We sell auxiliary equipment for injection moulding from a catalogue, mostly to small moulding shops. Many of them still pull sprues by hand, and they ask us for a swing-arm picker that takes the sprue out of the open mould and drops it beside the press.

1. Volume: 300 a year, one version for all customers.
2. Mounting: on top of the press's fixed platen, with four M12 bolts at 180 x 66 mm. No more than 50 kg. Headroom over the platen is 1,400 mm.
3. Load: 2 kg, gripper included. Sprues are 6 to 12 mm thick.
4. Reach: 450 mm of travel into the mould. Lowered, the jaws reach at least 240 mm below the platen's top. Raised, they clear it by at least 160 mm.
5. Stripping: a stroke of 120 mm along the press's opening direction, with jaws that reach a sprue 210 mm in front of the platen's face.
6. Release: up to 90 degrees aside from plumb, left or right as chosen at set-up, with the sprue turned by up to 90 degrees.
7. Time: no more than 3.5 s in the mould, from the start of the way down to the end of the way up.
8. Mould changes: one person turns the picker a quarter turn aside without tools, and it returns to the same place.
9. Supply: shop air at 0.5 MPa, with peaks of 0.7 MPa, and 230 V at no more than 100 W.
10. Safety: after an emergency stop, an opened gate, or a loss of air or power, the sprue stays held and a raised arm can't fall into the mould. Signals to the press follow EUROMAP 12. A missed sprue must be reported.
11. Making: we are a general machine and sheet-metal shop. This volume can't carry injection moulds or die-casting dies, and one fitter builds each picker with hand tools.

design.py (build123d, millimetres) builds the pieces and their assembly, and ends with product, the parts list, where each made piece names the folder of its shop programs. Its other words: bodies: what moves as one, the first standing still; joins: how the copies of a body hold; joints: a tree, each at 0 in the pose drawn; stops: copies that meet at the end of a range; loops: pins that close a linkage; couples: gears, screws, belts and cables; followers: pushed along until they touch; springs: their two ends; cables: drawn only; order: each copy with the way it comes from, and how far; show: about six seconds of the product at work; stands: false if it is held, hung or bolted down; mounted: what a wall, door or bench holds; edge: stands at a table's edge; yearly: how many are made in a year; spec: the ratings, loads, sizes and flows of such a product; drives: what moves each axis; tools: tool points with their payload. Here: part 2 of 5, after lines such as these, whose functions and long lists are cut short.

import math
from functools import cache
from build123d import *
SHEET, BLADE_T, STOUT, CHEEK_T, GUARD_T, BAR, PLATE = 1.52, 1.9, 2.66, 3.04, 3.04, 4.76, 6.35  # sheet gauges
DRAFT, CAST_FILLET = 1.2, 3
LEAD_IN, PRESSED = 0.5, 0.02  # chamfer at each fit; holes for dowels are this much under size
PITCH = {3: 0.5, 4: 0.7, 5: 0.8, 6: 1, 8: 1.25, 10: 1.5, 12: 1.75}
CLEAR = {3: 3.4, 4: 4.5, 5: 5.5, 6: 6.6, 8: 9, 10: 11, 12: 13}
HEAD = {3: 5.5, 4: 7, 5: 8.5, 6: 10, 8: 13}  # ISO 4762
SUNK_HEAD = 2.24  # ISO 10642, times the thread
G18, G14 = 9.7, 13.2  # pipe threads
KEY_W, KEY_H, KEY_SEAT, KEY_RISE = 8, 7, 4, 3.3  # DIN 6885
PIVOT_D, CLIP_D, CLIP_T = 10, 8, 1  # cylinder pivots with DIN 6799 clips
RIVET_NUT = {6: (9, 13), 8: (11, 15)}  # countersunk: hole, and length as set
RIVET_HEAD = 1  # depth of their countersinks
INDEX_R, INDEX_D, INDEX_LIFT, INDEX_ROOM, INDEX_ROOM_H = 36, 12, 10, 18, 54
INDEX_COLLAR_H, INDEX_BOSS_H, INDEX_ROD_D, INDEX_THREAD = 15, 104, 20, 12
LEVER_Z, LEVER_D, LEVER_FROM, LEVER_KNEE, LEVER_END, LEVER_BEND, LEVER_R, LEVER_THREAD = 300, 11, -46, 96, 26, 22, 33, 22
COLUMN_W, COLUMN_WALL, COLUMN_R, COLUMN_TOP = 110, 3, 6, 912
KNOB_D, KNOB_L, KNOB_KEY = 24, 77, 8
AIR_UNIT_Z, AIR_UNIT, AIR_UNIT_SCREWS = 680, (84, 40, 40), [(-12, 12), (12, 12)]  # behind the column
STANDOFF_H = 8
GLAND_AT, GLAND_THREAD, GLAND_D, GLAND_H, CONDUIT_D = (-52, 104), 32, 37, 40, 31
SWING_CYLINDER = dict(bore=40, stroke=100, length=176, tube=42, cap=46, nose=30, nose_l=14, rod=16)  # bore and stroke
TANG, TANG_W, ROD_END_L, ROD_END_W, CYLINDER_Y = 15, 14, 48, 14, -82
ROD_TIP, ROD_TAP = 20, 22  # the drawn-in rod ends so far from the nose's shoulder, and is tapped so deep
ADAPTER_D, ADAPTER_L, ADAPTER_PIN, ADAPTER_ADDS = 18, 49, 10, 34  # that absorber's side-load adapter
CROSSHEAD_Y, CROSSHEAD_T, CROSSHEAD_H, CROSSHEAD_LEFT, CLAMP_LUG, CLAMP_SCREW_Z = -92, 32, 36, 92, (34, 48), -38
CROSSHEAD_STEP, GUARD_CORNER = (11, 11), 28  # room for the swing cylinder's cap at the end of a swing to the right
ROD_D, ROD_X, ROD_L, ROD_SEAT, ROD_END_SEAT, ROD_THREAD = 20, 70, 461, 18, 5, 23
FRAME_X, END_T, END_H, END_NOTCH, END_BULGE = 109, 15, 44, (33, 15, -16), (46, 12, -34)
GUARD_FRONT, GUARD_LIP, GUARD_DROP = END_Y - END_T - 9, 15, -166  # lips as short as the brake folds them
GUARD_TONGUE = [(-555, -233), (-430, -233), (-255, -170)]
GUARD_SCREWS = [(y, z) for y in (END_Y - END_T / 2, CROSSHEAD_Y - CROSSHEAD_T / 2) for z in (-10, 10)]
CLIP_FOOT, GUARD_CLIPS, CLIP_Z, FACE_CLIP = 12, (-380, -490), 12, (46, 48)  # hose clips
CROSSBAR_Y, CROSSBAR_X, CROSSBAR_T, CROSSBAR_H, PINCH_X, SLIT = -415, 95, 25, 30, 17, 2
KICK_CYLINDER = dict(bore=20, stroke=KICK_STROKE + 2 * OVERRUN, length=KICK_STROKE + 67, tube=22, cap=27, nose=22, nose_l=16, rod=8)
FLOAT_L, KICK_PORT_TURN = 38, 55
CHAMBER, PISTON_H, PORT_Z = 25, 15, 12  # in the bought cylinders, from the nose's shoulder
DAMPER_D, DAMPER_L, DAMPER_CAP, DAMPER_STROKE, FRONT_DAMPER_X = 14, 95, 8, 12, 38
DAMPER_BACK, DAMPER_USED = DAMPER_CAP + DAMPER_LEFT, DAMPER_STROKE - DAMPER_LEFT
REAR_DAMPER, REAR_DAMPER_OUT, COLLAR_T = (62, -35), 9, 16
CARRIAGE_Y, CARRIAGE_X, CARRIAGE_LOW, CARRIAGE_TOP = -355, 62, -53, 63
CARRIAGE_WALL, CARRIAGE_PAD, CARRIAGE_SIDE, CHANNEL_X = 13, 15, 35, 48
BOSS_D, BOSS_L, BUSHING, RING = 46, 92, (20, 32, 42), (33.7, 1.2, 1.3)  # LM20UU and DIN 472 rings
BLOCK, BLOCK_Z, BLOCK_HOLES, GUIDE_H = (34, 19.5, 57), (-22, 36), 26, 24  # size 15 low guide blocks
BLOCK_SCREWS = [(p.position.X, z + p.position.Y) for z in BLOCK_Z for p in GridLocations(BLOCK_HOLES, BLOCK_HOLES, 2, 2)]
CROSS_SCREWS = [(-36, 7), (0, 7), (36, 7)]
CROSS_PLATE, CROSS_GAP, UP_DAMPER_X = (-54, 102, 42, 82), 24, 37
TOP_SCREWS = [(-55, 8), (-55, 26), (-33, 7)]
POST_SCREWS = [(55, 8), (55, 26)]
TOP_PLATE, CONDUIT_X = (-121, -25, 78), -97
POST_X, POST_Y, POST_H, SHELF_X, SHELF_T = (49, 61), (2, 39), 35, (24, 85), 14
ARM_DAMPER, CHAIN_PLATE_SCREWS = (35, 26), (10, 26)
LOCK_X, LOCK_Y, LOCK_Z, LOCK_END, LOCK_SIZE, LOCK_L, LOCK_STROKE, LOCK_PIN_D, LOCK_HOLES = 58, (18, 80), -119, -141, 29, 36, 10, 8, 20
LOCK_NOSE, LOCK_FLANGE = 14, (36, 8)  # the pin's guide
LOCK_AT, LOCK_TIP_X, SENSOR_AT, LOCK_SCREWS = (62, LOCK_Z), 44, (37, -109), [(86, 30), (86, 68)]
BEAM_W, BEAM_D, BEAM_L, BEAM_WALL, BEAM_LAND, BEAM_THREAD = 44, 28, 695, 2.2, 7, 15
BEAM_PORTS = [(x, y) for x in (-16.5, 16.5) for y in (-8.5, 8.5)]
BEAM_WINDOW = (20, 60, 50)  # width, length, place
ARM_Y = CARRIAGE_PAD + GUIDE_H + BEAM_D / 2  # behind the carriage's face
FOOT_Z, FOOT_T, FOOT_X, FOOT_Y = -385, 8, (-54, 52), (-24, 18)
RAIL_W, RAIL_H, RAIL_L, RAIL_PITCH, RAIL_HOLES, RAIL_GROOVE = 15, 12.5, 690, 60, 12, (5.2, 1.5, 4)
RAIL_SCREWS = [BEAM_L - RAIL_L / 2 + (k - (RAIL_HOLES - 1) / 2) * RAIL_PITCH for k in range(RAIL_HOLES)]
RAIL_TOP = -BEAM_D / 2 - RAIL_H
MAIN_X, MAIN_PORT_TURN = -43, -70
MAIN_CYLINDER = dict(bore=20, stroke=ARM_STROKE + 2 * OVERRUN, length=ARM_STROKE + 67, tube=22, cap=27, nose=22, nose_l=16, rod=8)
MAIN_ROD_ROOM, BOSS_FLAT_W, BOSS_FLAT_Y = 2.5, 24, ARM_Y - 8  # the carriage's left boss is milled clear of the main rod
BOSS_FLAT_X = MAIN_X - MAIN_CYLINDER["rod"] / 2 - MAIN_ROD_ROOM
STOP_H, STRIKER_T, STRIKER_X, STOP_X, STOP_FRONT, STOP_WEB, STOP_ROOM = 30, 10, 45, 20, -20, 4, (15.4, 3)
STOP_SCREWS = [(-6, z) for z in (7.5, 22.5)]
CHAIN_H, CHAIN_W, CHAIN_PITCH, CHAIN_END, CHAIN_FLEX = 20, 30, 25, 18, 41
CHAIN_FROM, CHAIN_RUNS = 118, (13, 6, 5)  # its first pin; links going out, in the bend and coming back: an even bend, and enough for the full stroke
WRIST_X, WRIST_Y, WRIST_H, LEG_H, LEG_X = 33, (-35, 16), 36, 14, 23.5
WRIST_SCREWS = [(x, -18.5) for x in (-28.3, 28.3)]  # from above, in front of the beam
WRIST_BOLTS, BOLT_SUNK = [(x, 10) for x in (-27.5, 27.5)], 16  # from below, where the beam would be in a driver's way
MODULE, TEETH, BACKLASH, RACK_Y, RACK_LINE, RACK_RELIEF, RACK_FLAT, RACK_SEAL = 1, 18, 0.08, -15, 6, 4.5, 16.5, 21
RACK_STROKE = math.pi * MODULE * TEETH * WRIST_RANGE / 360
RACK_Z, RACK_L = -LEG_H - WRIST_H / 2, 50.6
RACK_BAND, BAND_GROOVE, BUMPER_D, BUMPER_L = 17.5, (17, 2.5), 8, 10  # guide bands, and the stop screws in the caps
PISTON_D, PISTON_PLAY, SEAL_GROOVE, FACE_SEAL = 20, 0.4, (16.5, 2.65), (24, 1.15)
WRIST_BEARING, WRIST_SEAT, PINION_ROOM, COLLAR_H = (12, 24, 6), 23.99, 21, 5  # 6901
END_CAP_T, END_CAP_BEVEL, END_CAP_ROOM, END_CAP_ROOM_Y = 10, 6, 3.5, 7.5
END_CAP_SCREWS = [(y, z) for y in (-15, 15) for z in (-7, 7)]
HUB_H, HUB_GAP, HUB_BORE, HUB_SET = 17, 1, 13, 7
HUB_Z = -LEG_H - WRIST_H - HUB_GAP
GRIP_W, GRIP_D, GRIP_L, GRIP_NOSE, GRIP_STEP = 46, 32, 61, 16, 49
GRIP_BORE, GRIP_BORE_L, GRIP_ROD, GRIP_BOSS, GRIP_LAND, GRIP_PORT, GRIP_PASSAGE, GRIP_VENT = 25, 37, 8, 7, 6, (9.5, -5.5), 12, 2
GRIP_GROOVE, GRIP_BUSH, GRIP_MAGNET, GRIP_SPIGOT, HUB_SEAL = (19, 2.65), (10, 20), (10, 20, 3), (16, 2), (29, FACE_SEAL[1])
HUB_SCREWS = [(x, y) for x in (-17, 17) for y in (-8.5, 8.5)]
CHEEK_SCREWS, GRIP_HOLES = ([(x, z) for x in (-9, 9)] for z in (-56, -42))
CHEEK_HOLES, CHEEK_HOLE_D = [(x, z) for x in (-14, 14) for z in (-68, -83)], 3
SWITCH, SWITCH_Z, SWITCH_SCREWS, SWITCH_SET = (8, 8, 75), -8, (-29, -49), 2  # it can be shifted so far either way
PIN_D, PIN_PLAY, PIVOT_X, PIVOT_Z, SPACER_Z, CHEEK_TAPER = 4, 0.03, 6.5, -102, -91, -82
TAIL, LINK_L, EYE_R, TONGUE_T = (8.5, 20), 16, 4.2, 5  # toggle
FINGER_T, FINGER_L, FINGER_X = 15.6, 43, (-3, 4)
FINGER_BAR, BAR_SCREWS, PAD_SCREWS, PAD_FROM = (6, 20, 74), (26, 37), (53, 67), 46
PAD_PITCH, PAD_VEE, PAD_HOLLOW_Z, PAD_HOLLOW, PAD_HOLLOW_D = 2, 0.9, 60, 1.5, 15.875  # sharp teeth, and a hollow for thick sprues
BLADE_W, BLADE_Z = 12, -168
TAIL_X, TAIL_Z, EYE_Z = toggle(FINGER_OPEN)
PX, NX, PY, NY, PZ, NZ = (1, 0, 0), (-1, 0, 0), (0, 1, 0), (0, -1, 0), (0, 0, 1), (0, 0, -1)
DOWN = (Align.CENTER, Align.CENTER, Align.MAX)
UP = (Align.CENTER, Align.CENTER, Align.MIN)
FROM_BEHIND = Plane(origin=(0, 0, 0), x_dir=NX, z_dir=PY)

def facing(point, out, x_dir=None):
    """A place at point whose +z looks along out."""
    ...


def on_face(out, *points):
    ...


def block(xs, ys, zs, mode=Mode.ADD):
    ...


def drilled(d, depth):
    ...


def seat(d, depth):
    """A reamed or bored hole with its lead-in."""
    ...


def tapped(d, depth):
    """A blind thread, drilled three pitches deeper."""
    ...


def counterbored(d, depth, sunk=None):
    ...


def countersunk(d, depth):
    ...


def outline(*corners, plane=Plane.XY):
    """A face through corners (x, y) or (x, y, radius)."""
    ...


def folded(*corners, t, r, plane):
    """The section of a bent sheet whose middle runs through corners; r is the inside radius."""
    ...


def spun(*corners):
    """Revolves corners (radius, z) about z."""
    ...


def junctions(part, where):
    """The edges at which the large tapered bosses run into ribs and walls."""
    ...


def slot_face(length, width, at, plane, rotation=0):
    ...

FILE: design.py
@cache
def make_guard():
    """Stands between the arm and the hot mould; the origin is on its inner face, level with the rods."""
    t, top, rear, slot = GUARD_T, END_H / 2, CROSSHEAD_Y, (-END_H / 2 - 8, -END_H / 2 - 4)
    with BuildPart() as guard:
        extrude(outline((GUARD_FRONT + 2 * t, top), (GUARD_FRONT + 2 * t, GUARD_DROP), *[(y, z, 40) for y, z in GUARD_TONGUE], (rear - 2 * t, GUARD_TONGUE[-1][1]),
                        (rear - 2 * t, slot[0]), (rear - 4 * t, slot[0]), (rear - 4 * t, slot[1]), (rear, slot[1]), (rear, top, GUARD_CORNER), plane=Plane.YZ), t)
        front = [(t / 2, GUARD_FRONT + 3 * t), (t / 2, GUARD_FRONT + t / 2), (GUARD_LIP, GUARD_FRONT + t / 2)]
        extrude(folded(*front, t=t, r=t, plane=Plane.XY.offset(GUARD_DROP)), top - GUARD_DROP)
        back = [(t / 2, rear - 3 * t), (t / 2, rear - t / 2), (-GUARD_LIP, rear - t / 2)]
        extrude(folded(*back, t=t, r=t, plane=Plane.XY.offset(GUARD_TONGUE[-1][1])), slot[0] - GUARD_TONGUE[-1][1])
        with on_face(PX, *[(t, y, z) for y, z in GUARD_SCREWS]):
            drilled(CLEAR[5], t)
        with on_face(PX, *[(t, y, CLIP_Z - CLIP_FOOT) for y in GUARD_CLIPS]):
            drilled(3, t)
    return guard.part


# ---------------------------------------------------------------- carriage

@cache
def carriage_casting(stock=0):
    """The carriage as cast and without its cores; the origin is on the swing axis, in its face."""
    x, low, top = CARRIAGE_X, CARRIAGE_LOW - 3, CARRIAGE_TOP + 3
    ear = REAR_DAMPER[0] + 14
    with BuildPart() as casting:
        extrude(outline((x, low, 14), (x, top, 5), (-x, top, 5), (-x, 0), (-ear, -10), (-ear, low, 18), plane=FROM_BEHIND), CARRIAGE_SIDE, taper=DRAFT)
        channel = outline((-CHANNEL_X - 1, CARRIAGE_SIDE + 1), (-CHANNEL_X, CARRIAGE_WALL, 4), (-24, CARRIAGE_WALL, 3), (-20, CARRIAGE_PAD + 2, 3), (20, CARRIAGE_PAD + 2, 3),
                          (24, CARRIAGE_WALL, 3), (CHANNEL_X, CARRIAGE_WALL, 4), (CHANNEL_X + 1, CARRIAGE_SIDE + 1))
        extrude(channel, top + 5, both=True, mode=Mode.SUBTRACT)
        with on_face(PY, (-ROD_X, 0, 0), (ROD_X, 0, 0)):
            Cone(BOSS_D / 2, BOSS_D / 2 - (BOSS_L + stock) / 48, BOSS_L + stock, align=UP)
        fillet(junctions(casting.part, lambda p: 1 < p.Y < CARRIAGE_SIDE + 1), CAST_FILLET)
        if stock:
            extrude(casting.faces().sort_by(Axis.Y)[0], stock)
    return casting.part


@cache
def make_carriage():
    gap = (BOSS_L - 2 * BUSHING[2]) / 2
    with BuildPart() as carriage:
        add(carriage_casting())
        block((-100, 100), (0, BOSS_L), (CARRIAGE_LOW, CARRIAGE_TOP), Mode.INTERSECT)
        block((-26, 26), (CARRIAGE_PAD, CARRIAGE_SIDE), (CARRIAGE_LOW, CARRIAGE_TOP), Mode.SUBTRACT)  # the guide blocks' seat
        block((BOSS_FLAT_X, MAIN_X), (BOSS_FLAT_Y, BOSS_L), (-BOSS_FLAT_W / 2, BOSS_FLAT_W / 2), Mode.SUBTRACT)
        for x in (-ROD_X, ROD_X):
            with on_face(NY, (x, 0, 0)):
                seat(BUSHING[1], BOSS_L)
            with on_face(PY, (x, BOSS_L, 0)):
                seat(BUSHING[1], 1)
            with on_face(PY, (x, gap, 0), (x, BOSS_L - gap + RING[2], 0)):
                drilled(RING[0], RING[2])
        with on_face(NY, *[(x, 0, z) for x, z in BLOCK_SCREWS]):
            counterbored(4, CARRIAGE_PAD)
        with on_face(NY, (0, 0, 0)):
            drilled(8, CARRIAGE_PAD)
        with on_face(NY, (REAR_DAMPER[0], 0, REAR_DAMPER[1])):
            drilled(DAMPER_D, CARRIAGE_SIDE)
        with on_face(NY, (FACE_CLIP[0], 0, FACE_CLIP[1] - CLIP_FOOT)):
            tapped(3, 7)
        with on_face(NZ, *[(x, y, CARRIAGE_LOW) for x, y in CROSS_SCREWS]):
            tapped(5, 11.5)
        with on_face(PZ, *[(x, y, CARRIAGE_TOP) for x, y in TOP_SCREWS + POST_SCREWS]):
            tapped(5, 12)
    return carriage.part


@cache
def make_cross_plate():
    """Carries the drop lock, and the shock absorber that ends the arm's way up."""
    (left, right, short, long), gap = CROSS_PLATE, CROSS_GAP
    with BuildPart() as plate:
        extrude(outline((left, 0, 4), (right, 0, 4), (right, long, 4), (gap, long, 4), (gap, 18, 4), (-gap, 18, 4), (-gap, short, 4), (left, short, 4)), -PLATE)
        for places, d in ((CROSS_SCREWS + LOCK_SCREWS, CLEAR[5]), ([(UP_DAMPER_X, ARM_Y)], DAMPER_D + 0.5)):
            with on_face(PZ, *[(x, y, 0) for x, y in places]):
                drilled(d, PLATE)
    return plate.part


@cache
def make_cylinder_plate():
    """Carries the main cylinder and the conduit's gland."""
    left, right, depth = TOP_PLATE
    with BuildPart() as plate:
        extrude(outline((right, 0, 3), (right, depth, 6), (left, depth, 20), (left, ARM_Y - 25, 16), (-CARRIAGE_X - 4, 0, 8)), PLATE)
        for places, d in ((TOP_SCREWS, CLEAR[5]), ([(MAIN_X, ARM_Y)], MAIN_CYLINDER["nose"] + 0.3), ([(CONDUIT_X, ARM_Y)], GLAND_THREAD + 0.5)):
            with on_face(PZ, *[(x, y, PLATE) for x, y in places]):
                drilled(d, PLATE)
    return plate.part


@cache
def make_damper_post():
    under = POST_H - SHELF_T
    with BuildPart() as post:
        section = [(POST_X[0], 0), (POST_X[1], 0), (POST_X[1], under, 6.5), (SHELF_X[1], under), (SHELF_X[1], POST_H), (SHELF_X[0], POST_H), (SHELF_X[0], under), (POST_X[0], under, 6.5)]
        extrude(outline(*section, plane=Plane.XZ.offset(-POST_Y[1])), POST_Y[1] - POST_Y[0])
        with on_face(PZ, (*ARM_DAMPER, POST_H)):
            drilled(DAMPER_D, POST_H)
        with on_face(PZ, *[(x, y, POST_H) for x, y in POST_SCREWS]):
            counterbored(5, POST_H)
        with on_face(PX, *[(SHELF_X[1], y, POST_H - SHELF_T / 2) for y in CHAIN_PLATE_SCREWS]):
            tapped(4, 9)
    return post.part


CHAIN_SCREWS, CHAIN_HOLD = (-6, 6), 9  # across an end bracket, and behind its pin
SHELF_Z = CARRIAGE_TOP + POST_H


@cache
def make_chain_plate():
    with BuildPart() as plate:
        top, back = CHAIN_FROM - 2.5, ARM_Y + CHAIN_W / 2
        extrude(outline((POST_Y[0], SHELF_Z - 14, 4), (back - CHAIN_W, CARRIAGE_TOP, 6), (back, CARRIAGE_TOP, 6), (back, top, 4), (back - CHAIN_W, top, 4), (POST_Y[0], SHELF_Z + 4, 4), plane=Plane.YZ), STOUT)
        with on_face(PX, *[(STOUT, y, SHELF_Z - SHELF_T / 2) for y in CHAIN_PLATE_SCREWS]):
            drilled(CLEAR[4], STOUT)
        with on_face(PX, *[(STOUT, ARM_Y + y, CHAIN_FROM - CHAIN_HOLD) for y in CHAIN_SCREWS]):
            drilled(CLEAR[3], STOUT)
    return plate.part


CROSS_Z = CARRIAGE_LOW - PLATE
LOCK_BOLTS = [(LOCK_AT[0] + side * LOCK_HOLES / 2, LOCK_Z + side * LOCK_HOLES / 2) for side in (-1, 1)]


@cache
def make_lock_bracket():
    t = BAR
    with BuildPart() as bracket:
        section = [(CROSS_PLATE[1] - 4, CROSS_Z - t / 2), (LOCK_X + t / 2, CROSS_Z - t / 2), (LOCK_X + t / 2, LOCK_END)]
        extrude(folded(*section, t=t, r=t, plane=Plane.XZ.offset(-LOCK_Y[1])), LOCK_Y[1] - LOCK_Y[0])
        with on_face(PZ, *[(x, y, CROSS_Z) for x, y in LOCK_SCREWS]):
            drilled(5, t)
        for places, d in (([LOCK_AT], LOCK_NOSE), (LOCK_BOLTS, CLEAR[4]), ([SENSOR_AT], 8)):
            with on_face(NX, *[(LOCK_X, y, z) for y, z in places]):
                drilled(d, t)
    return bracket.part


LOCK_TAPS = [(side * LOCK_HOLES / 2, side * LOCK_HOLES / 2) for side in (-1, 1)]
LOCK_FACE, LOCK_NOSE_L = LOCK_X + BAR + LOCK_FLANGE[1], LOCK_X + BAR - LOCK_TIP_X - LOCK_STROKE


@cache
def make_lock_guide():
    """Bears the lock's pin right beside the foot plate, so that the cylinder takes no side load; its origin is on the bracket."""
    bore, nose, flange, t = LOCK_PIN_D / 2 + 0.015, LOCK_NOSE / 2 - 0.02, LOCK_FLANGE[0] / 2, LOCK_FLANGE[1]
    with BuildPart() as guide:
        spun((bore, -LOCK_NOSE_L), (nose - LEAD_IN, -LOCK_NOSE_L), (nose, LEAD_IN - LOCK_NOSE_L), (nose, 0), (flange, 0), (flange, t - LEAD_IN), (flange - LEAD_IN, t),
             (bore + LEAD_IN, t), (bore, t - LEAD_IN))
        with on_face(PZ, *[(x, y, t) for x, y in LOCK_TAPS]):
            drilled(CLEAR[4], t)
    return guide.part


# ---------------------------------------------------------------- arm

@cache
def beam_section():
    x, y, corner, land = BEAM_W / 2 - BEAM_WALL, BEAM_D / 2 - BEAM_WALL, (12.2, 4.2), BEAM_LAND - BEAM_D / 2
    right = [(5, land, 1), (5, -y, 1), (corner[0], -y, 1), (corner[0], -corner[1], 3), (x, -corner[1], 1), (x, corner[1], 1), (*corner, 3), (corner[0], y, 1)]
    room = outline(*right, *[(-a, b, r) for a, b, r in reversed(right)])
    with BuildSketch() as section:
        RectangleRounded(BEAM_W, BEAM_D, 2)
        add(room, mode=Mode.SUBTRACT)
        with Locations(*BEAM_PORTS):
            Circle((5 - PITCH[5]) / 2, mode=Mode.SUBTRACT)
    return section.sketch


@cache
def make_beam():
    with BuildPart() as beam:
        extrude(beam_section(), BEAM_L)
        with on_face(NZ, *[(x, y, 0) for x, y in BEAM_PORTS]):
            drilled(5, BEAM_THREAD)
        with on_face(PZ, *[(x, y, BEAM_L) for x, y in BEAM_PORTS[2:]]):
            drilled(5, BEAM_THREAD)
        with on_face(NY, *[(0, -BEAM_D / 2, z) for z in RAIL_SCREWS]):
            drilled(4, BEAM_LAND)
        extrude(slot_face(BEAM_WINDOW[1], BEAM_WINDOW[0], (0, BEAM_WINDOW[2]), Plane.XZ.offset(-BEAM_D / 2), 90), BEAM_WALL, mode=Mode.SUBTRACT)
    return beam.part


@cache
def make_foot_plate():
    """Its tongue, at +x, rests on the drop lock's pin."""
    with BuildPart() as plate:
        with BuildSketch():
            with Locations((sum(FOOT_X) / 2, sum(FOOT_Y) / 2)):
                RectangleRounded(FOOT_X[1] - FOOT_X[0], FOOT_Y[1] - FOOT_Y[0], 5)
        extrude(amount=-FOOT_T)
        with on_face(NZ, *[(x, y, -FOOT_T) for x, y in BEAM_PORTS]):
            countersunk(5, FOOT_T)
        for places, d in ((WRIST_SCREWS, CLEAR[5]), (WRIST_BOLTS, 4), ([(MAIN_X, 0)], CLEAR[8])):
            with on_face(PZ, *[(x, y, 0) for x, y in places]):
                drilled(d, FOOT_T)
    return plate.part


TAIL_PIN = 22  # from the end of the beam to the chain's last pin


@cache
def make_tail_bracket():
    """Takes the chain's moving end; its foot stops the depth stop."""
    t = STOUT
    with BuildPart() as bracket:
        section = [(BEAM_W / 2, t / 2), (t / 2, t / 2), (t / 2, TAIL_PIN - 4)]
        extrude(folded(*section, t=t, r=t, plane=Plane.XZ.offset(-CHAIN_W / 2)), CHAIN_W / 2 - RAIL_TOP)
        with on_face(PZ, *[(x, y, t) for x, y in BEAM_PORTS[2:]]):
            drilled(CLEAR[5], t)
        with on_face(PX, *[(t, y, TAIL_PIN - CHAIN_HOLD) for y in CHAIN_SCREWS]):
            drilled(CLEAR[3], t)
    return bracket.part


@cache
def make_depth_stop():
    """A slit clamp whose tongues grip the grooves of the rail; the rail's top is y = 0."""
    (width, depth, at), (room, head), back = RAIL_GROOVE, STOP_ROOM, RAIL_H - 1.5
    grip, near, far, tall = RAIL_W / 2 - depth + 0.03, at - width / 2 + 0.2, at + width / 2 - 0.2, (0, STOP_H)
    with BuildPart() as stop:
        extrude(outline((-STOP_X, STOP_FRONT, 2), (STRIKER_X, STOP_FRONT, 14), (STRIKER_X, back, 4), (-STOP_X, back, 2)), STOP_H)
        block((STOP_X, STRIKER_X), (STOP_FRONT, back), (0, STOP_H - STRIKER_T), Mode.SUBTRACT)
        for half, ys in ((room / 2, (far, back)), (grip, (near, far)), (room / 2, (near - head, near)), (SLIT / 2, (STOP_FRONT + STOP_WEB, near))):
            block((-half, half), ys, tall, Mode.SUBTRACT)
        with on_face(NX, *[(-STOP_X, y, z) for y, z in STOP_SCREWS]):
            drilled(CLEAR[6], STOP_X)
        with on_face(NX, *[(0, y, z) for y, z in STOP_SCREWS]):
            tapped(6, 14)
    return stop.part


# ---------------------------------------------------------------- wrist

@cache
def make_wrist_housing():
    """Its origin is on the arm's axis, on top of its legs."""
    low = -LEG_H - WRIST_H
    with BuildPart() as housing:
        block((-WRIST_X, WRIST_X), WRIST_Y, (low, 0))
        block((-LEG_X, LEG_X), WRIST_Y, (-LEG_H, 0), Mode.SUBTRACT)
        for out, z in ((PZ, -LEG_H), (NZ, low)):
            with on_face(out, (0, 0, z)):
                seat(WRIST_SEAT, WRIST_BEARING[2])
                drilled(PINION_ROOM, WRIST_H / 2)
        with on_face(PZ, *[(x, y, 0) for x, y in WRIST_SCREWS]):
            tapped(5, 10)
        with on_face(NZ, *[(x, y, low) for x, y in WRIST_BOLTS]):
            counterbored(4, -low, BOLT_SUNK)
        for side in (-1, 1):
            with on_face((side, 0, 0), (side * WRIST_X, RACK_Y, RACK_Z)):
                drilled(*FACE_SEAL)
                drilled(PISTON_D, WRIST_X)
            with on_face((side, 0, 0), (side * (WRIST_X - FACE_SEAL[1]), RACK_Y, RACK_Z)):
                seat(PISTON_D, 1)
            with on_face((side, 0, 0), *[(side * WRIST_X, RACK_Y + y, RACK_Z + z) for y, z in END_CAP_SCREWS]):
                tapped(4, 9)
    return housing.part


@cache
def make_wrist_cap():
    """Its origin is on the rack's axis, in its inner face; air comes in at its rear edge."""
    h, (front, rear) = WRIST_H / 2, (y - RACK_Y for y in WRIST_Y)
    with BuildPart() as cap:
        extrude(outline((0, -h), (END_CAP_T - END_CAP_BEVEL, -h), (END_CAP_T, END_CAP_BEVEL - h), (END_CAP_T, h - END_CAP_BEVEL), (END_CAP_T - END_CAP_BEVEL, h), (0, h), plane=Plane.XZ.offset(-rear)), rear - front)
        with on_face(PX, *[(END_CAP_T, y, z) for y, z in END_CAP_SCREWS]):
            counterbored(4, END_CAP_T, 4.5)
        with on_face(NX, (0, 0, 0)):
            drilled(BUMPER_D, END_CAP_T)
        with on_face(NX, (0, END_CAP_ROOM_Y, 0)):
            drilled(END_CAP_ROOM, END_CAP_T - 3)
        with on_face(PY, (END_CAP_T / 2, rear, 0)):
            drilled(5, 6)
            drilled(5 - PITCH[5], rear - END_CAP_ROOM_Y)
    return cap.part


RACK_GAPS = [RACK_STROKE / 2 + (k + 0.5) * math.pi * MODULE for k in range(-6, 1)]


@cache
def make_wrist_piston():
    """A double-ended piston along z with a rack on its +y side; it rides on two guide bands, clear of the bore."""
    r, end = (PISTON_D - PISTON_PLAY) / 2, RACK_L / 2
    grooves = [[(r, z), (root / 2, z), (root / 2, z + width), (r, z + width)] for z, (root, width) in ((RACK_BAND, BAND_GROOVE), (RACK_SEAL, SEAL_GROOVE))]
    half = [*grooves[0], *grooves[1], (r, end - 1), (r - 0.4, end), (0, end)]
    flank, wide = math.tan(math.radians(20)), math.pi * MODULE / 4 + BACKLASH / 2
    gap = [(RACK_LINE - 1.25 * MODULE, wide - 1.25 * MODULE * flank), (RACK_LINE + 1.2 * MODULE, wide + 1.2 * MODULE * flank)]
    with BuildPart() as piston:
        spun(*[(a, -z) for a, z in reversed(half)], *half)
        block((-r, r), (RACK_LINE + MODULE, r), (-RACK_FLAT, RACK_FLAT), Mode.SUBTRACT)
        for zs in ((-RACK_FLAT, RACK_GAPS[0]), (RACK_GAPS[-1], RACK_FLAT)):
            block((-r, r), (RACK_RELIEF, r), zs, Mode.SUBTRACT)  # run-out for the cutter
        for z in RACK_GAPS:
            extrude(outline(*[(y, z - w) for y, w in gap], *[(y, z + w) for y, w in reversed(gap)], plane=Plane.YZ), r, both=True, mode=Mode.SUBTRACT)
    return piston.part


def gear_face(module, teeth, backlash):
    """An involute wheel of 20 degrees with a tooth on +x."""
    pitch, angle = module * teeth / 2, math.radians(20)
    base, root, tip = pitch * math.cos(angle), pitch - 1.25 * module, pitch + module
    involute = lambda a: math.tan(a) - a
    half = lambda r: (math.pi * module / 2 - backlash) / (2 * pitch) + involute(angle) - involute(math.acos(min(base / r, 1)))
    polar = lambda r, a: (r * math.cos(a), r * math.sin(a))
    with BuildSketch() as wheel:
        with BuildLine():
            for k in range(teeth):
                mid, step = 2 * math.pi * k / teeth, 2 * math.pi / teeth
                for side in (-1, 1):
                    Line(polar(root, mid + side * half(base)), polar(base, mid + side * half(base)))
                    ThreePointArc(*[polar(r, mid + side * half(r)) for r in (base, (base + tip) / 2, tip)])
                ThreePointArc(*[polar(tip, mid + side * half(tip)) for side in (-1, 0, 1)])
                ThreePointArc(polar(root, mid + half(base)), polar(root, mid + step / 2), polar(root, mid + step - half(base)))
        make_face()
    return wheel.sketch


PINION_FACE, PINION_SHOULDER, PINION_THREAD = 16, 7.5, 9
PINION_FLAT, PINION_FLAT_Z = 5, [HUB_Z - HUB_SET - RACK_Z + side * 3.3 for side in (-1, 1)]
PINION_END = RACK_Z - HUB_Z + HUB_BORE - 1


@cache
def make_wrist_pinion():
    """Its origin is the middle of its teeth."""
    r, inner, top = WRIST_BEARING[0] / 2 + 0.003, WRIST_H / 2 - WRIST_BEARING[2], WRIST_H / 2 - 0.5
    with BuildPart() as pinion:
        spun((0, -PINION_END), (r - LEAD_IN, -PINION_END), (r - 0.015, LEAD_IN - PINION_END), (r - 0.015, -WRIST_H / 2), (r, -WRIST_H / 2), (r, -inner), (PINION_SHOULDER, -inner),
             (PINION_SHOULDER, inner), (r, inner), (r, top - LEAD_IN), (r - LEAD_IN, top), (0, top))
        extrude(gear_face(MODULE, TEETH, BACKLASH), PINION_FACE / 2, both=True)
        block((-r, r), (PINION_FLAT, r), PINION_FLAT_Z, Mode.SUBTRACT)
        with on_face(PZ, (0, 0, top)):
            tapped(5, PINION_THREAD)
    return pinion.part


@cache
def make_wrist_collar():
    with BuildPart() as collar:
        spun((CLEAR[5] / 2, 0), (PINION_SHOULDER, 0), (PINION_SHOULDER, COLLAR_H - LEAD_IN), (PINION_SHOULDER - LEAD_IN, COLLAR_H), (CLEAR[5] / 2, COLLAR_H))
    return collar.part


# ---------------------------------------------------------------- gripper

@cache
def make_gripper_hub():
    """Holds the gripper on the wrist's shaft, and closes its cylinder."""
    with BuildPart() as hub:
        with BuildSketch():
            RectangleRounded(GRIP_W, GRIP_D, 1.5)
        extrude(amount=-HUB_H)
        Cylinder(PINION_SHOULDER, HUB_GAP, align=UP)
        with on_face(PZ, (0, 0, HUB_GAP)):
            seat(WRIST_BEARING[0], HUB_BORE + HUB_GAP)
        with on_face(PZ, *[(x, y, 0) for x, y in HUB_SCREWS]):
            counterbored(4, HUB_H)
        with on_face(PY, (0, GRIP_D / 2, -HUB_SET)):
            drilled(5, GRIP_D / 2)
    return hub.part


@cache
def make_gripper_body():
    with BuildPart() as body:
        block((-GRIP_W / 2, GRIP_W / 2), (-GRIP_D / 2, GRIP_D / 2), (-GRIP_STEP, 0))
        block((-GRIP_W / 2, GRIP_W / 2), (-GRIP_NOSE / 2, GRIP_NOSE / 2), (-GRIP_L, -GRIP_STEP))
        with on_face(PZ, (0, 0, 0)):
            drilled(*HUB_SEAL)
            drilled(GRIP_BORE, GRIP_BORE_L)
            drilled(GRIP_BUSH[0], GRIP_L)
        for d, z in ((GRIP_BORE, -HUB_SEAL[1]), (GRIP_BUSH[0], -GRIP_BORE_L)):
            with on_face(PZ, (0, 0, z)):
                seat(d, 1)
        with on_face(PZ, *[(x, y, 0) for x, y in HUB_SCREWS]):
            tapped(4, 9)
        with on_face(NY, *[(x, -GRIP_NOSE / 2, z) for x, z in CHEEK_SCREWS]):
            drilled(4, GRIP_NOSE)
        with on_face(NY, *[(x, -GRIP_D / 2, z) for x, z in GRIP_HOLES]):
            drilled(CLEAR[5], GRIP_D)  # for a nipper or a suction plate
        with on_face(PY, (GRIP_PORT[0], GRIP_D / 2, GRIP_PORT[1])):
            drilled(5, 5.2)
            drilled(5 - PITCH[5], GRIP_PASSAGE)
        with on_face(PX, *[(GRIP_W / 2, 0, z) for z in SWITCH_SCREWS]):
            tapped(3, 7)
        with on_face(PY, (0, GRIP_D / 2, 3 - GRIP_BORE_L)):
            drilled(GRIP_VENT, GRIP_D / 2 - 6)  # vents the spring's room
    return body.part


@cache
def make_gripper_piston():
    """Its rod runs in a bush, which keeps its land clear of the bore; the boss carries a magnet, and the spigot centres the spring."""
    r, rod, (root, width), under, end = (GRIP_BORE - PISTON_PLAY) / 2, GRIP_ROD / 2 - 0.02, GRIP_GROOVE, -GRIP_BOSS - GRIP_LAND, EYE_Z - EYE_R
    boss, groove, spigot, low = GRIP_MAGNET[0] / 2 - 0.04, -GRIP_BOSS - (GRIP_LAND - width) / 2, GRIP_SPIGOT[0] / 2, under - GRIP_SPIGOT[1]
    with BuildPart() as piston:
        spun((0, 0), (boss - LEAD_IN, 0), (boss, -LEAD_IN), (boss, -GRIP_BOSS), (r, -GRIP_BOSS), (r, groove), (root / 2, groove), (root / 2, groove - width), (r, groove - width), (r, under + 1),
             (r - 0.4, under), (spigot, under), (spigot, low), (rod, low), (rod, end + LEAD_IN), (rod - LEAD_IN, end), (0, end))
        for side in (-1, 1):
            block((-rod, rod), (side * TONGUE_T / 2, side * rod), (end, EYE_Z + EYE_R + 2), Mode.SUBTRACT)
        with on_face(PY, (0, rod, EYE_Z)):
            drilled(PIN_D - PRESSED, GRIP_ROD)
    return piston.part


CHEEK_PINS = [(-PIVOT_X, PIVOT_Z), (PIVOT_X, PIVOT_Z), (0, SPACER_Z)]


@cache
def make_cheek():
    right = [(12, PIVOT_Z - 7, 6), (GRIP_W / 2, CHEEK_TAPER, 15), (GRIP_W / 2, -GRIP_STEP - 0.3, 1)]
    with BuildPart() as cheek:
        extrude(outline(*right, *[(-x, z, r) for x, z, r in reversed(right)], plane=Plane.XZ), CHEEK_T)
        for places, d in ((CHEEK_SCREWS, CLEAR[4]), (CHEEK_PINS, PIN_D - PRESSED), (CHEEK_HOLES, CHEEK_HOLE_D)):
            with on_face(PY, *[(x, 0, z) for x, z in places]):
                drilled(d, CHEEK_T)
    return cheek.part


@cache
def make_guide_blade():
    right = [(BLADE_W / 2, BLADE_Z, 1), (BLADE_W / 2, CHEEK_TAPER, 8), (15, -GRIP_L - 4, 4), (15, -GRIP_STEP - 0.3, 2)]
    with BuildPart() as blade:
        extrude(outline(*right, *[(-x, z, r) for x, z, r in reversed(right)], plane=Plane.XZ), -BLADE_T)
        with on_face(NY, *[(x, 0, z) for x, z in CHEEK_SCREWS]):
            drilled(CLEAR[4], BLADE_T)
    return blade.part


@cache
def make_toggle_link():
    with BuildPart() as link:
        with BuildSketch():
            SlotCenterToCenter(LINK_L, 2 * EYE_R)
            with GridLocations(LINK_L, 0, 2, 1):
                Circle((PIN_D + PIN_PLAY) / 2, mode=Mode.SUBTRACT)
        extrude(amount=BAR)
    return link.part


@cache
def make_finger():
    """Its origin is its pivot; +x is its outer side."""
    (inner, outer), (tx, tz), half = FINGER_X, TAIL, FINGER_T / 2
    shape = outline((inner, -FINGER_L, 1), (outer, -FINGER_L, 1), (outer, -9, 8), (5.5, -3, 8), (tx + 7.6, tz + 2.4, 4), (tx - 2, tz + 6.4, 4), (-5.6, 1, 8), (inner, -9, 8), plane=Plane.XZ)
    with BuildPart() as finger:
        extrude(shape, half, both=True)
        block((-10, 20), (-half, -TONGUE_T / 2), (tz / 2, tz + 10), Mode.SUBTRACT)  # room for the link
        for (x, z), d in (((0, 0), PIN_D + PIN_PLAY), (TAIL, PIN_D - PRESSED)):
            with on_face(PY, (x, half, z)):
                drilled(d, FINGER_T)
        with on_face(PX, *[(outer, 0, -z) for z in BAR_SCREWS]):
            drilled(4, outer - inner)
    return finger.part


@cache
def make_finger_bar():
    thickness, start, end = FINGER_BAR
    with BuildPart() as bar:
        block((0, thickness), (-FINGER_T / 2, FINGER_T / 2), (-end, -start))
        fillet(bar.edges().filter_by(Axis.X), 2)
        with on_face(PX, *[(thickness, 0, -z) for z in BAR_SCREWS + PAD_SCREWS]):
            drilled(CLEAR[4], thickness)
    return bar.part


PAD_T, PAD_THREAD = FINGER_X[1] + PIVOT_X, 5.5
PAD_GROOVES = [PAD_HOLLOW_Z + side * (6 + PAD_PITCH * k) for side in (-1, 1) for k in range(4)]
PAD_FURROWS = [PAD_PITCH * (k - 2.5) for k in range(6)]


@cache
def make_finger_tip():
    """A hardened pad whose crossed grooves leave pointed teeth; the two meet when the fingers are shut."""
    vee = lambda at: [(-PAD_T, at - PAD_VEE), (PAD_VEE - PAD_T, at), (-PAD_T, at + PAD_VEE)]
    with BuildPart() as tip:
        block((-PAD_T, 0), (-FINGER_T / 2, FINGER_T / 2), (-FINGER_BAR[2], -PAD_FROM))
        fillet(tip.edges().filter_by(Axis.X), 1)
        with on_face(PY, (PAD_HOLLOW - PAD_T - PAD_HOLLOW_D / 2, 0, -PAD_HOLLOW_Z)):
            Cylinder(PAD_HOLLOW_D / 2, 2 * FINGER_T, mode=Mode.SUBTRACT)
        for z in PAD_GROOVES:
            extrude(outline(*vee(-z), plane=Plane.XZ), FINGER_T, both=True, mode=Mode.SUBTRACT)
        for y in PAD_FURROWS:
            extrude(outline(*vee(y)), -FINGER_BAR[2], mode=Mode.SUBTRACT)
        with on_face(PX, *[(0, 0, -z) for z in PAD_SCREWS]):
            tapped(4, PAD_THREAD)
    return tip.part


# ---------------------------------------------------------------- springs

INDEX_SPRING = dict(wire=1.3, outer=16, active_coils=7, free_length=50, fitted_length=INDEX_ROOM_H - INDEX_COLLAR_H)
GRIP_SPRING = dict(wire=1.6, outer=20, active_coils=4.5, free_length=38, fitted_length=GRIP_BORE_L - GRIP_BOSS - GRIP_LAND)  # 33 N open, 55 N shut


def coil(wire, outer, fitted_length, **_):
    with BuildPart() as spring:
        with BuildSketch():
            Circle(outer / 2)
            Circle(outer / 2 - wire, mode=Mode.SUBTRACT)
        extrude(amount=fitted_length)
    return spring.part


def make_index_spring():
    return coil(**INDEX_SPRING)


def make_gripper_spring():
    return coil(**GRIP_SPRING)


# ---------------------------------------------------------------- standard parts

def hexagon(across, z, height, mode=Mode.ADD):
    extrude(Plane.XY.offset(z) * hexagon_face(across), height, mode=mode)


def hexagon_face(across):
    return outline(*[(across / math.sqrt(3) * math.cos(k * math.pi / 3), across / math.sqrt(3) * math.sin(k * math.pi / 3)) for k in range(6)])


def shank(d, length):
    return [(0, -length), (d / 2 - 0.5, -length), (d / 2, 0.5 - length)]

@cache
def make_cap_screw(d, length):
    with BuildPart() as screw:
        spun(*shank(d, length), (d / 2, 0), (HEAD[d] / 2, 0), (HEAD[d] / 2, 0.9 * d), (0.45 * HEAD[d], d), (0, d))
        hexagon({3: 2.5, 4: 3, 5: 4, 6: 5, 8: 6}[d], 0.45 * d, d, Mode.SUBTRACT)
    return screw.part


@cache
def make_button_screw(d, length):
    r, h = {3: 2.85, 4: 3.8, 5: 4.75, 6: 5.25}[d], 0.55 * d
    with BuildPart() as screw:
        spun(*shank(d, length), (d / 2, 0), (r, 0), (r, 0.15 * h), (0.85 * r, 0.5 * h), (0.45 * r, h), (0, h))
        hexagon({3: 2, 4: 2.5, 5: 3, 6: 4}[d], 0.35 * h, h, Mode.SUBTRACT)
    return screw.part


@cache
def make_sunk_screw(d, length):
    with BuildPart() as screw:
        spun(*shank(d, length), (d / 2, -0.62 * d), (SUNK_HEAD * d / 2, 0), (0, 0))
        hexagon({5: 3, 8: 5}[d], -0.4 * d, d, Mode.SUBTRACT)
    return screw.part


@cache
def make_set_screw(d, length):
    with BuildPart() as screw:
        spun(*shank(d, length), (d / 2, 0), (0, 0))
        hexagon(d / 2, -0.4 * d, d, Mode.SUBTRACT)
    return screw.part


@cache
def make_nut(d, across, height):
    with BuildPart() as nut:
        hexagon(across, 0, height)
        Cylinder(d / 2, height, align=UP, mode=Mode.SUBTRACT)
    return nut.part


@cache
def make_nylon_nut(d, across, height, collar):
    with BuildPart() as nut:
        add(make_nut(d, across, height))
        spun((d / 2, height), (0.47 * across, height), (0.4 * across, height + collar), (d / 2, height + collar))
    return nut.part


@cache
def make_ring(bore, outside, height):
    with BuildPart() as ring:
        spun((bore / 2, 0), (outside / 2, 0), (outside / 2, height), (bore / 2, height))
    return ring.part


@cache
def make_dowel(d, length):
    with BuildPart() as dowel:
        Cylinder(d / 2, length, align=UP)
        chamfer(dowel.edges().filter_by(GeomType.CIRCLE), d / 10)
    return dowel.part


@cache
def make_o_ring(bore, cord):
    with BuildPart() as ring:
        Torus((bore + cord) / 2, cord / 2)
    return ring.part


@cache
def make_e_clip():
    with BuildPart() as clip:
        add(make_ring(CLIP_D, 2 * CLIP_D, CLIP_T))
        extrude(outline((0, 0), (3, -2.7), (9, -5), (9, 5), (3, 2.7)), CLIP_T, mode=Mode.SUBTRACT)
    return clip.part


@cache
def make_circlip(bore, outside, thickness):
    with BuildPart() as clip:
        add(make_ring(bore, outside, thickness))
        block((0, outside), (-3, 3), (0, thickness), Mode.SUBTRACT)
    return clip.part


@cache
def make_key(length):
    with BuildPart() as key:
        extrude(slot_face(length, KEY_W, (0, 0), Plane.YZ, 90), KEY_H)
    return key.part


@cache
def make_clinch_nut():
    with BuildPart() as nut:
        spun((2.5, -0.9), (3.2, -0.9), (3.2, 0), (4.35, 0), (4.35, 2), (2.5, 2))
    return nut.part


@cache
def make_rivet_nut(d):
    """As set in the column's wall, with its bulge behind it."""
    r, length, wall = RIVET_NUT[d][0] / 2, RIVET_NUT[d][1], COLUMN_WALL
    with BuildPart() as nut:
        spun((d / 2, 0), (r + RIVET_HEAD, 0), (r, -RIVET_HEAD), (r, -wall), (r + 1.2, -wall), (r + 1.2, -wall - 1.5), (r, -wall - 1.5), (r, -length), (d / 2, -length))
    return nut.part


@cache
def make_earth_stud():
    with BuildPart() as stud:
        Cylinder(2, 12, align=UP)
    return stud.part


@cache
def make_outer_ring(inner, outside, width):
    """A ball bearing's outer ring with its balls and seals."""
    r, land = outside / 2, outside / 2 - (outside - inner) / 5
    with BuildPart() as ring:
        spun((inner / 2 + 0.05, 0.3), (land, 0.3), (land, 0), (r, 0), (r, width), (land, width), (land, width - 0.3), (inner / 2 + 0.05, width - 0.3))
    return ring.part


@cache
def make_lock_nut():
    with BuildPart() as nut:
        spun((12.5, 0), (16, 0), (19, 2), (19, 7), (12.5, 7))
        with PolarLocations(19, 4):
            Box(4, 5, 20, mode=Mode.SUBTRACT)
    return nut.part


@cache
def make_lead_gland():
    with BuildPart() as gland:
        spun((0, -8), (6, -8), (6, 5.5), (8.35, 5.5), (8.35, 17), (6, 22), (0, 22))
        hexagon(15, 0, 3.5)
        Cylinder(2.5, 44, mode=Mode.SUBTRACT)
    return gland.part


# ---------------------------------------------------------------- bought units

def port_places(size):
    return [facing((size["cap"] / 2 - 1.5, 0, z), PX, NZ) for z in (PORT_Z, size["length"] - PORT_Z)]


def cylinder_barrel(size):
    """A round air cylinder from its nose's shoulder along +z, with two G1/8 ports at +x."""
    length, tube, cap, nose, rod = size["length"], size["tube"] / 2, size["cap"] / 2, size["nose"] / 2, size["rod"] / 2 + 0.05
    top = CHAMBER + size["stroke"] + PISTON_H
    spun((rod, -size["nose_l"]), (nose, -size["nose_l"]), (nose, 0), (cap, 0), (cap, 23), (tube, 25), (tube, length - 25), (cap, length - 23), (cap, length - 1), (cap - 1, length), (0, length),
         (0, top), (size["bore"] / 2, top), (size["bore"] / 2, CHAMBER), (rod, CHAMBER))
    for place in port_places(size):
        with Locations(place):
            Box(20, 20, 4, align=UP, mode=Mode.SUBTRACT)
            drilled(G18, 6.5)


@cache
def make_swing_cylinder():
    eye = SWING_CYLINDER["length"] + TANG
    with BuildPart() as cylinder:
        cylinder_barrel(SWING_CYLINDER)
        extrude(outline((-10, eye - TANG), (10, eye - TANG), (10, eye + 10, 9.9), (-10, eye + 10, 9.9), plane=Plane.XZ), TANG_W / 2 - 0.05, both=True)
        with on_face(PY, (0, TANG_W, eye)):
            drilled(PIVOT_D, 2 * TANG_W)
    return cylinder.part


@cache
def make_kick_cylinder():
    with BuildPart() as cylinder:
        cylinder_barrel(KICK_CYLINDER)
    return cylinder.part


@cache
def make_main_cylinder():
    with BuildPart() as cylinder:
        cylinder_barrel(MAIN_CYLINDER)
        with Locations((0, 0, MAIN_CYLINDER["length"])):
            Cylinder(7, 6, align=UP)
    return cylinder.part


@cache
def make_piston_rod(bore, rod, reach):
    """From the piston's underside to the tip at -reach."""
    with BuildPart() as piston:
        spun(*shank(rod, reach), (rod / 2, 0), (bore / 2 - 0.05, 0), (bore / 2 - 0.05, PISTON_H), (0, PISTON_H))
    return piston.part


SWING_REACH = CHAMBER + SWING_CYLINDER["stroke"] + ROD_TIP


@cache
def make_swing_rod():
    with BuildPart() as rod:
        add(make_piston_rod(SWING_CYLINDER["bore"], SWING_CYLINDER["rod"], SWING_REACH))
        with on_face(NZ, (0, 0, -SWING_REACH)):
            drilled(10, ROD_TAP + 2)
    return rod.part


@cache
def make_rod_end():
    with BuildPart() as end:
        with Locations(Rot(90, 0, 0)):
            Cylinder(14, 10.5)
            Cylinder(7.5, ROD_END_W - 0.1)
        spun((0, 8), (5, 8), (5, ROD_END_L - 0.5), (4.5, ROD_END_L), (0, ROD_END_L))
        with Locations(Rot(90, 0, 0)):
            Cylinder(PIVOT_D / 2, 20, mode=Mode.SUBTRACT)
    return end.part


@cache
def make_floating_joint():
    with BuildPart() as joint:
        spun(*shank(8, 12), (4, 0), (8, 0), (8, 7), (11, 7), (11, 26), (7, 28), (7, FLOAT_L), (4, FLOAT_L), (4, FLOAT_L - 15), (0, FLOAT_L - 15))
    return joint.part


@cache
def make_damper():
    """A threaded body from its mouth at z = 0 downward."""
    with BuildPart() as damper:
        spun((0, -DAMPER_L), (DAMPER_D / 2 - 1, -DAMPER_L), (DAMPER_D / 2, 1 - DAMPER_L), (DAMPER_D / 2, 0), (2.05, 0), (2.05, -20), (4, -20), (4, -25 - DAMPER_STROKE), (0, -25 - DAMPER_STROKE))
    return damper.part


@cache
def make_plunger():
    """Drawn pushed in."""
    low = -25 - DAMPER_STROKE
    with BuildPart() as plunger:
        spun((0, low), (3.95, low), (3.95, low + 5), (2, low + 5), (2, 0), (6, 0), (6, DAMPER_CAP - 1), (5, DAMPER_CAP), (0, DAMPER_CAP))
    return plunger.part


@cache
def make_swing_damper():
    """The absorber in its side-load adapter, whose mouth at z = 0 is the stop."""
    r, pin, end = ADAPTER_D / 2, ADAPTER_PIN / 2 + 0.05, -DAMPER_L - ADAPTER_ADDS
    with BuildPart() as damper:
        spun((0, end), (DAMPER_D / 2 - 1, end), (DAMPER_D / 2, end + 1), (DAMPER_D / 2, -ADAPTER_L), (r, -ADAPTER_L), (r, 0), (pin, 0), (pin, -10), (pin + 1, -10), (pin + 1, -ADAPTER_ADDS), (0, -ADAPTER_ADDS))
    return damper.part


@cache
def make_swing_plunger():
    """The adapter's own guided plunger, drawn pushed in flush."""
    r, neck = ADAPTER_PIN / 2, -10 - DAMPER_USED
    with BuildPart() as plunger:
        spun((0, neck - 4), (r + 1, neck - 4), (r + 1, neck), (r, neck), (r, -1.5), (2, 0), (0, 0))
    return plunger.part


@cache
def make_wrist_bumper():
    """A set screw from its urethane tip along +z."""
    r = BUMPER_D / 2
    with BuildPart() as bumper:
        spun((0, 0), (r - 1, 0), (r - 1, 1.5), (r, 1.5), (r, BUMPER_L), (0, BUMPER_L))
        hexagon(4, BUMPER_L - 3, 3, Mode.SUBTRACT)
    return bumper.part


@cache
def make_guide_band():
    """Its slit lies at +y, on the side that the teeth don't press on the bore."""
    root, width = BAND_GROOVE
    with BuildPart() as band:
        add(make_ring(root, PISTON_D - 0.04, width - 0.1))
        block((-0.75, 0.75), (0, PISTON_D), (0, width), Mode.SUBTRACT)
    return band.part


@cache
def make_lip_seal():
    """Its lip looks along +z, toward the air."""
    root, r, h = GRIP_GROOVE[0] / 2, GRIP_BORE / 2 + 0.1, GRIP_GROOVE[1] / 2 - 0.15
    with BuildPart() as seal:
        spun((root, -h), (r - 0.5, -h), (r, h - 0.3), (r - 0.4, h), (r - 1.4, 0), (root + 0.8, h), (root, h))
    return seal.part


@cache
def make_bushing():
    r, length = BUSHING[1] / 2, BUSHING[2]
    with BuildPart() as bushing:
        spun((BUSHING[0] / 2 + 0.03, 0), (r - 0.5, 0), (r, 0.5), (r, length - 0.5), (r - 0.5, length), (BUSHING[0] / 2 + 0.03, length))
    return bushing.part


def rail_face(play, y):
    """The rail's section, from its top at y toward +y."""
    (width, depth, at), r = RAIL_GROOVE, RAIL_W / 2 + play
    near, far = y + at - width / 2 + play, y + at + width / 2 - play
    right = [(r - 0.5, y - play), (r, y + 0.5), (r, near), (r - depth, near), (r - depth, far), (r, far), (r, y + RAIL_H)]
    return outline(*right, *[(-a, b) for a, b in reversed(right)])


@cache
def make_rail():
    with BuildPart() as rail:
        extrude(Pos(0, 0, BEAM_L - RAIL_L) * rail_face(0, RAIL_TOP), RAIL_L)
        with on_face(NY, *[(0, RAIL_TOP, z) for z in RAIL_SCREWS]):
            drilled(CLEAR[4], RAIL_H)
            drilled(7.5, 5.3)
    return rail.part


BLOCK_TAPS = [(p.position.X, p.position.Y) for p in GridLocations(BLOCK_HOLES, BLOCK_HOLES, 2, 2)]


@cache
def make_guide_block():
    width, height, length = BLOCK
    with BuildPart() as guide:
        block((-width / 2, width / 2), (0, height), (-20, 20))
        block((0.5 - width / 2, width / 2 - 0.5), (0.5, height), (-length / 2, length / 2))
        extrude(rail_face(0.04, GUIDE_H - RAIL_H), length, both=True, mode=Mode.SUBTRACT)
        with on_face(NY, *[(x, 0, z) for x, z in BLOCK_TAPS]):
            drilled(4, 7)
    return guide.part


LOCK_PORT = facing((9, -LOCK_SIZE / 2, 0), NY, NZ)


@cache
def make_lock_cylinder():
    """Along +x from its mounting face; its spring pushes the pin out."""
    with BuildPart() as cylinder:
        block((0, LOCK_L), (-LOCK_SIZE / 2, LOCK_SIZE / 2), (-LOCK_SIZE / 2, LOCK_SIZE / 2))
        chamfer(cylinder.edges().filter_by(Axis.X), 1.5)
        for z in (-5, 5):
            block((0, LOCK_L), (-LOCK_SIZE / 2, 1.5 - LOCK_SIZE / 2), (z + math.copysign(1, z), z + math.copysign(3.5, z)), Mode.SUBTRACT)
        with on_face(NX, (0, 0, 0)):
            drilled(8.1, 12)
        with on_face(NX, (12, 0, 0)):
            drilled(16, LOCK_STROKE + 8)
        with on_face(NX, *[(0, y, z) for y, z in LOCK_TAPS]):
            drilled(4, 9)
        with Locations(LOCK_PORT):
            drilled(5, 5)
    return cylinder.part


@cache
def make_lock_switch():
    """Lies in the upper groove of the lock cylinder."""
    with BuildPart() as switch:
        block((14, LOCK_L - 2), (-LOCK_SIZE / 2 - 2, 1.5 - LOCK_SIZE / 2), (6, 8.5))
    return switch.part


@cache
def make_lock_pin():
    """The cylinder's plain rod, along +z from its tip, drawn pushed out."""
    r, piston = LOCK_PIN_D / 2 - 0.01, LOCK_FACE + 12 - LOCK_TIP_X
    with BuildPart() as pin:
        spun((0, 0), (r - 1, 0), (r, 1), (r, piston), (7.95, piston), (7.95, piston + 8), (0, piston + 8))
    return pin.part


ELBOW = {G18: (6, 12, 13.5, 17), 5: (4, 8, 9, 13)}  # thread length, across flats, outlet's height and reach


@cache
def make_elbow(thread):
    length, across, height, reach = ELBOW[thread]
    with BuildPart() as elbow:
        Cylinder(thread / 2, length, align=DOWN)
        hexagon(across, 0, 3.5)
        Cylinder(across / 2 - 0.3, height + across / 2, align=UP)
        with on_face(PX, (0, 0, height)):
            Cylinder(across / 2 - 0.6, reach, align=UP)
            Cylinder(across / 6, reach, align=UP, mode=Mode.SUBTRACT)
        with Locations((0, 0, height + across / 6)):
            drilled(across / 3, height + across + length)
    return elbow.part


@cache
def make_throttle_elbow():
    _, across, height, _ = ELBOW[5]
    with BuildPart() as elbow:
        add(make_elbow(5))
        with Locations((0, 0, height + across / 2)):
            Cylinder(2.5, 7, align=UP)  # the needle's knob
    return elbow.part


REGULATOR_STUB, REGULATOR_NUT, FEED_ELBOW = 14, 4, (20, 23)  # the elbow's outlet: drop and reach


@cache
def make_feed_elbow():
    """Hangs from its inside thread; the tube leaves along +y."""
    drop, reach = FEED_ELBOW
    with BuildPart() as elbow:
        hexagon(17, -12, 12)
        Cylinder(7.5, drop + 7.5, align=DOWN)
        with on_face(PY, (0, 0, -drop)):
            Cylinder(7.2, reach, align=UP)
            Cylinder(3, reach, align=UP, mode=Mode.SUBTRACT)
        drilled(G14, 10)
        drilled(6, drop + 3)
    return elbow.part


@cache
def make_silencer():
    """Its long neck passes through the back of the box."""
    with BuildPart() as silencer:
        spun((0, -8), (G14 / 2, -8), (G14 / 2, 0), (8.5, 0), (8.5, STANDOFF_H + 2), (8, STANDOFF_H + 2), (8, 40, 2), (0, 40))
        hexagon(17, STANDOFF_H + 2, 5)
    return silencer.part


AIR_OUTLET, AIR_PLUG = (-28, 28, AIR_UNIT[2] / 2 + 6), (-28, 20, -AIR_UNIT[2] / 2 - 36)


@cache
def make_air_unit():
    """Air comes in at +x, and passes filter, pressure switch and dump valve; y = 0 lies on the column."""
    x, depth, z = AIR_UNIT[0] / 2, AIR_UNIT[1], AIR_UNIT[2] / 2
    with BuildPart() as service:
        block((-x, x), (0, depth), (-z, z))
        chamfer(service.edges().filter_by(Axis.Z), 3)
        with on_face(NZ, (x - 20, depth / 2, -z)):
            Cylinder(17, 62, align=UP)  # bowl
            Cylinder(5, 74, align=UP)  # drain
        block((-7, 7), (9, 31), (z, z + 32))  # pressure switch
        block((AIR_PLUG[0] - 11, AIR_PLUG[0] + 11), (8, 32), (AIR_PLUG[2], -z))  # coil
        with on_face(PY, (AIR_PLUG[0], depth, -6)):
            Cylinder(8, 20, align=UP)  # silencer
        with Locations(AIR_OUTLET):
            Cylinder(7.5, 6, align=DOWN)
        with on_face(PX, (x, depth / 2, 0)):
            drilled(G14, 12)
        with on_face(PY, *[(a, depth, b) for a, b in AIR_UNIT_SCREWS]):
            drilled(CLEAR[6], depth)
    return service.part


@cache
def make_reed_switch(tube):
    """On its spring clip, which snaps round a cylinder's tube; it senses at z = 0."""
    with BuildPart() as switch:
        Cylinder(tube / 2 + 0.6, 10)
        block((-tube, 0), (0.6 - tube / 2, tube / 2 - 0.6), (-5, 5), Mode.SUBTRACT)
        block((0, tube / 2 + 8), (-4, 4), (-19, 5))
        Cylinder(tube / 2, 40, mode=Mode.SUBTRACT)
    return switch.part


HOSE_R = MAIN_CYLINDER["tube"] / 2 + 3.7


@cache
def make_cable_tie():
    r = MAIN_CYLINDER["tube"] / 2
    with BuildPart() as tie:
        for grow, mode in ((1.1, Mode.ADD), (0, Mode.SUBTRACT)):
            Cylinder(r + grow, 4.6, mode=mode)
            extrude(outline((0, -8 - grow), (HOSE_R + 3.3 + grow, -4 - grow, 3), (HOSE_R + 3.3 + grow, 4 + grow, 3), (0, 8 + grow)), 2.3, both=True, mode=mode)
    return tie.part


@cache
def make_proximity_switch():
    with BuildPart() as switch:
        spun((0, 0), (4, 0), (4, 34), (2.5, 38), (0, 38))
    return switch.part


@cache
def make_gripper_switch():
    """Its upper end finds the piston's magnet while a sprue keeps the fingers from meeting; shut on nothing, the piston has gone past."""
    thickness, width, length = SWITCH
    with BuildPart() as switch:
        block((0, thickness), (-width / 2, width / 2), (SWITCH_Z - length, SWITCH_Z))
        chamfer(switch.edges().filter_by(Axis.Z).group_by(Axis.X)[-1], 1)
        for z in SWITCH_SCREWS:
            for d, depth in ((CLEAR[3], thickness), (5.8, 3)):
                extrude(slot_face(d + 2 * SWITCH_SET, d, (0, z), Plane.YZ.offset(thickness), 90), -depth, mode=Mode.SUBTRACT)
    return switch.part


@cache
def make_gland():
    r, bore = GLAND_D / 2, GLAND_THREAD / 2 - 3
    with BuildPart() as gland:
        spun((bore, -13), (GLAND_THREAD / 2, -13), (GLAND_THREAD / 2, 0), (r, 0), (r, GLAND_H - 4), (r - 1.5, GLAND_H), (CONDUIT_D / 2 + 0.3, GLAND_H), (CONDUIT_D / 2 + 0.3, 8), (bore, 8))
        with Locations((0, 0, 20)), PolarLocations(r, 12):
            Cylinder(1, 22, mode=Mode.SUBTRACT)
    return gland.part


@cache
def make_grommet(hole, wall):
    r = hole / 2
    with BuildPart() as grommet:
        spun((r - 2, 2), (r + 2.5, 2, 1), (r + 2.5, 0), (r, 0), (r, -wall), (r + 0.8, -wall), (r - 0.5, -wall - 3), (r - 2, -wall - 3))
    return grommet.part


@cache
def make_oval_grommet():
    width, length, _ = BEAM_WINDOW
    with BuildPart() as grommet:
        for grow, z, height, mode in ((4, 0, 1.5, Mode.ADD), (0, 0, -BEAM_WALL, Mode.ADD), (1.2, -BEAM_WALL, -1.5, Mode.ADD), (-3, -5, 10, Mode.SUBTRACT)):
            extrude(slot_face(length + grow, width + grow, (0, 0), Plane.XY.offset(z)), height, mode=mode)
    return grommet.part


@cache
def make_hose_clip():
    """The hoses run along y; its foot is at +x."""
    with BuildPart() as clip:
        extrude(outline((-8, 0), (CLIP_FOOT + 4, 0), (CLIP_FOOT + 4, 3), (8, 3), (8, 12.4, 3), (-8, 12.4, 3), plane=Plane.XZ), 4, both=True)
        block((-6.6, 6.6), (-4, 4), (1.4, 11), Mode.SUBTRACT)
        block((-2, 2), (-4, 4), (11, 13), Mode.SUBTRACT)
        with on_face(PZ, (CLIP_FOOT, 0, 3)):
            drilled(CLEAR[3], 3)
    return clip.part


@cache
def make_knob():
    """A capped bolt: steel from its thread to its socket, so that a key draws the column tight on the spigot."""
    r = KNOB_D / 2
    with BuildPart() as knob:
        spun(*shank(10, 17), (5, 0), (7, 0), (7, 5), (8, 6), (8, KNOB_L - 24), (r, KNOB_L - 20), (r, KNOB_L, 4), (5, KNOB_L), (5, KNOB_L - 2), (0, KNOB_L - 2))
        with Locations((0, 0, KNOB_L - 12)), PolarLocations(r + 1, 12):
            Cylinder(1.8, 24, mode=Mode.SUBTRACT)
        hexagon(KNOB_KEY, KNOB_L - 2 - KNOB_KEY, KNOB_KEY, Mode.SUBTRACT)
    return knob.part


@cache
def make_lever_cap():
    with BuildPart() as cap:
        spun((LEVER_D / 2 - 0.2, -14), (LEVER_D / 2 + 1.2, -14), (LEVER_D / 2 + 1.2, 3, 4), (0, 3), (0, 0), (LEVER_D / 2 - 0.2, 0))
    return cap.part


@cache
def make_regulator():
    """Stands on its G1/4 outlet; the gauge looks forward and the inlet backward."""
    with BuildPart() as regulator:
        Cylinder(G14 / 2, REGULATOR_STUB, align=DOWN)
        block((-24, 22), (-20, 20), (0, 36))
        chamfer(regulator.edges().filter_by(Axis.Z), 4)
        spun((0, 36), (17, 36), (17, 42), (14, 44), (14, 62, 3), (4, 62), (4, 80, 2), (0, 80))
        with on_face(NY, (-6, -20, 18)):
            Cylinder(14, 12, align=UP)
        with on_face(PY, (0, 20, 18)):
            Cylinder(8, 9, align=UP)
    return regulator.part
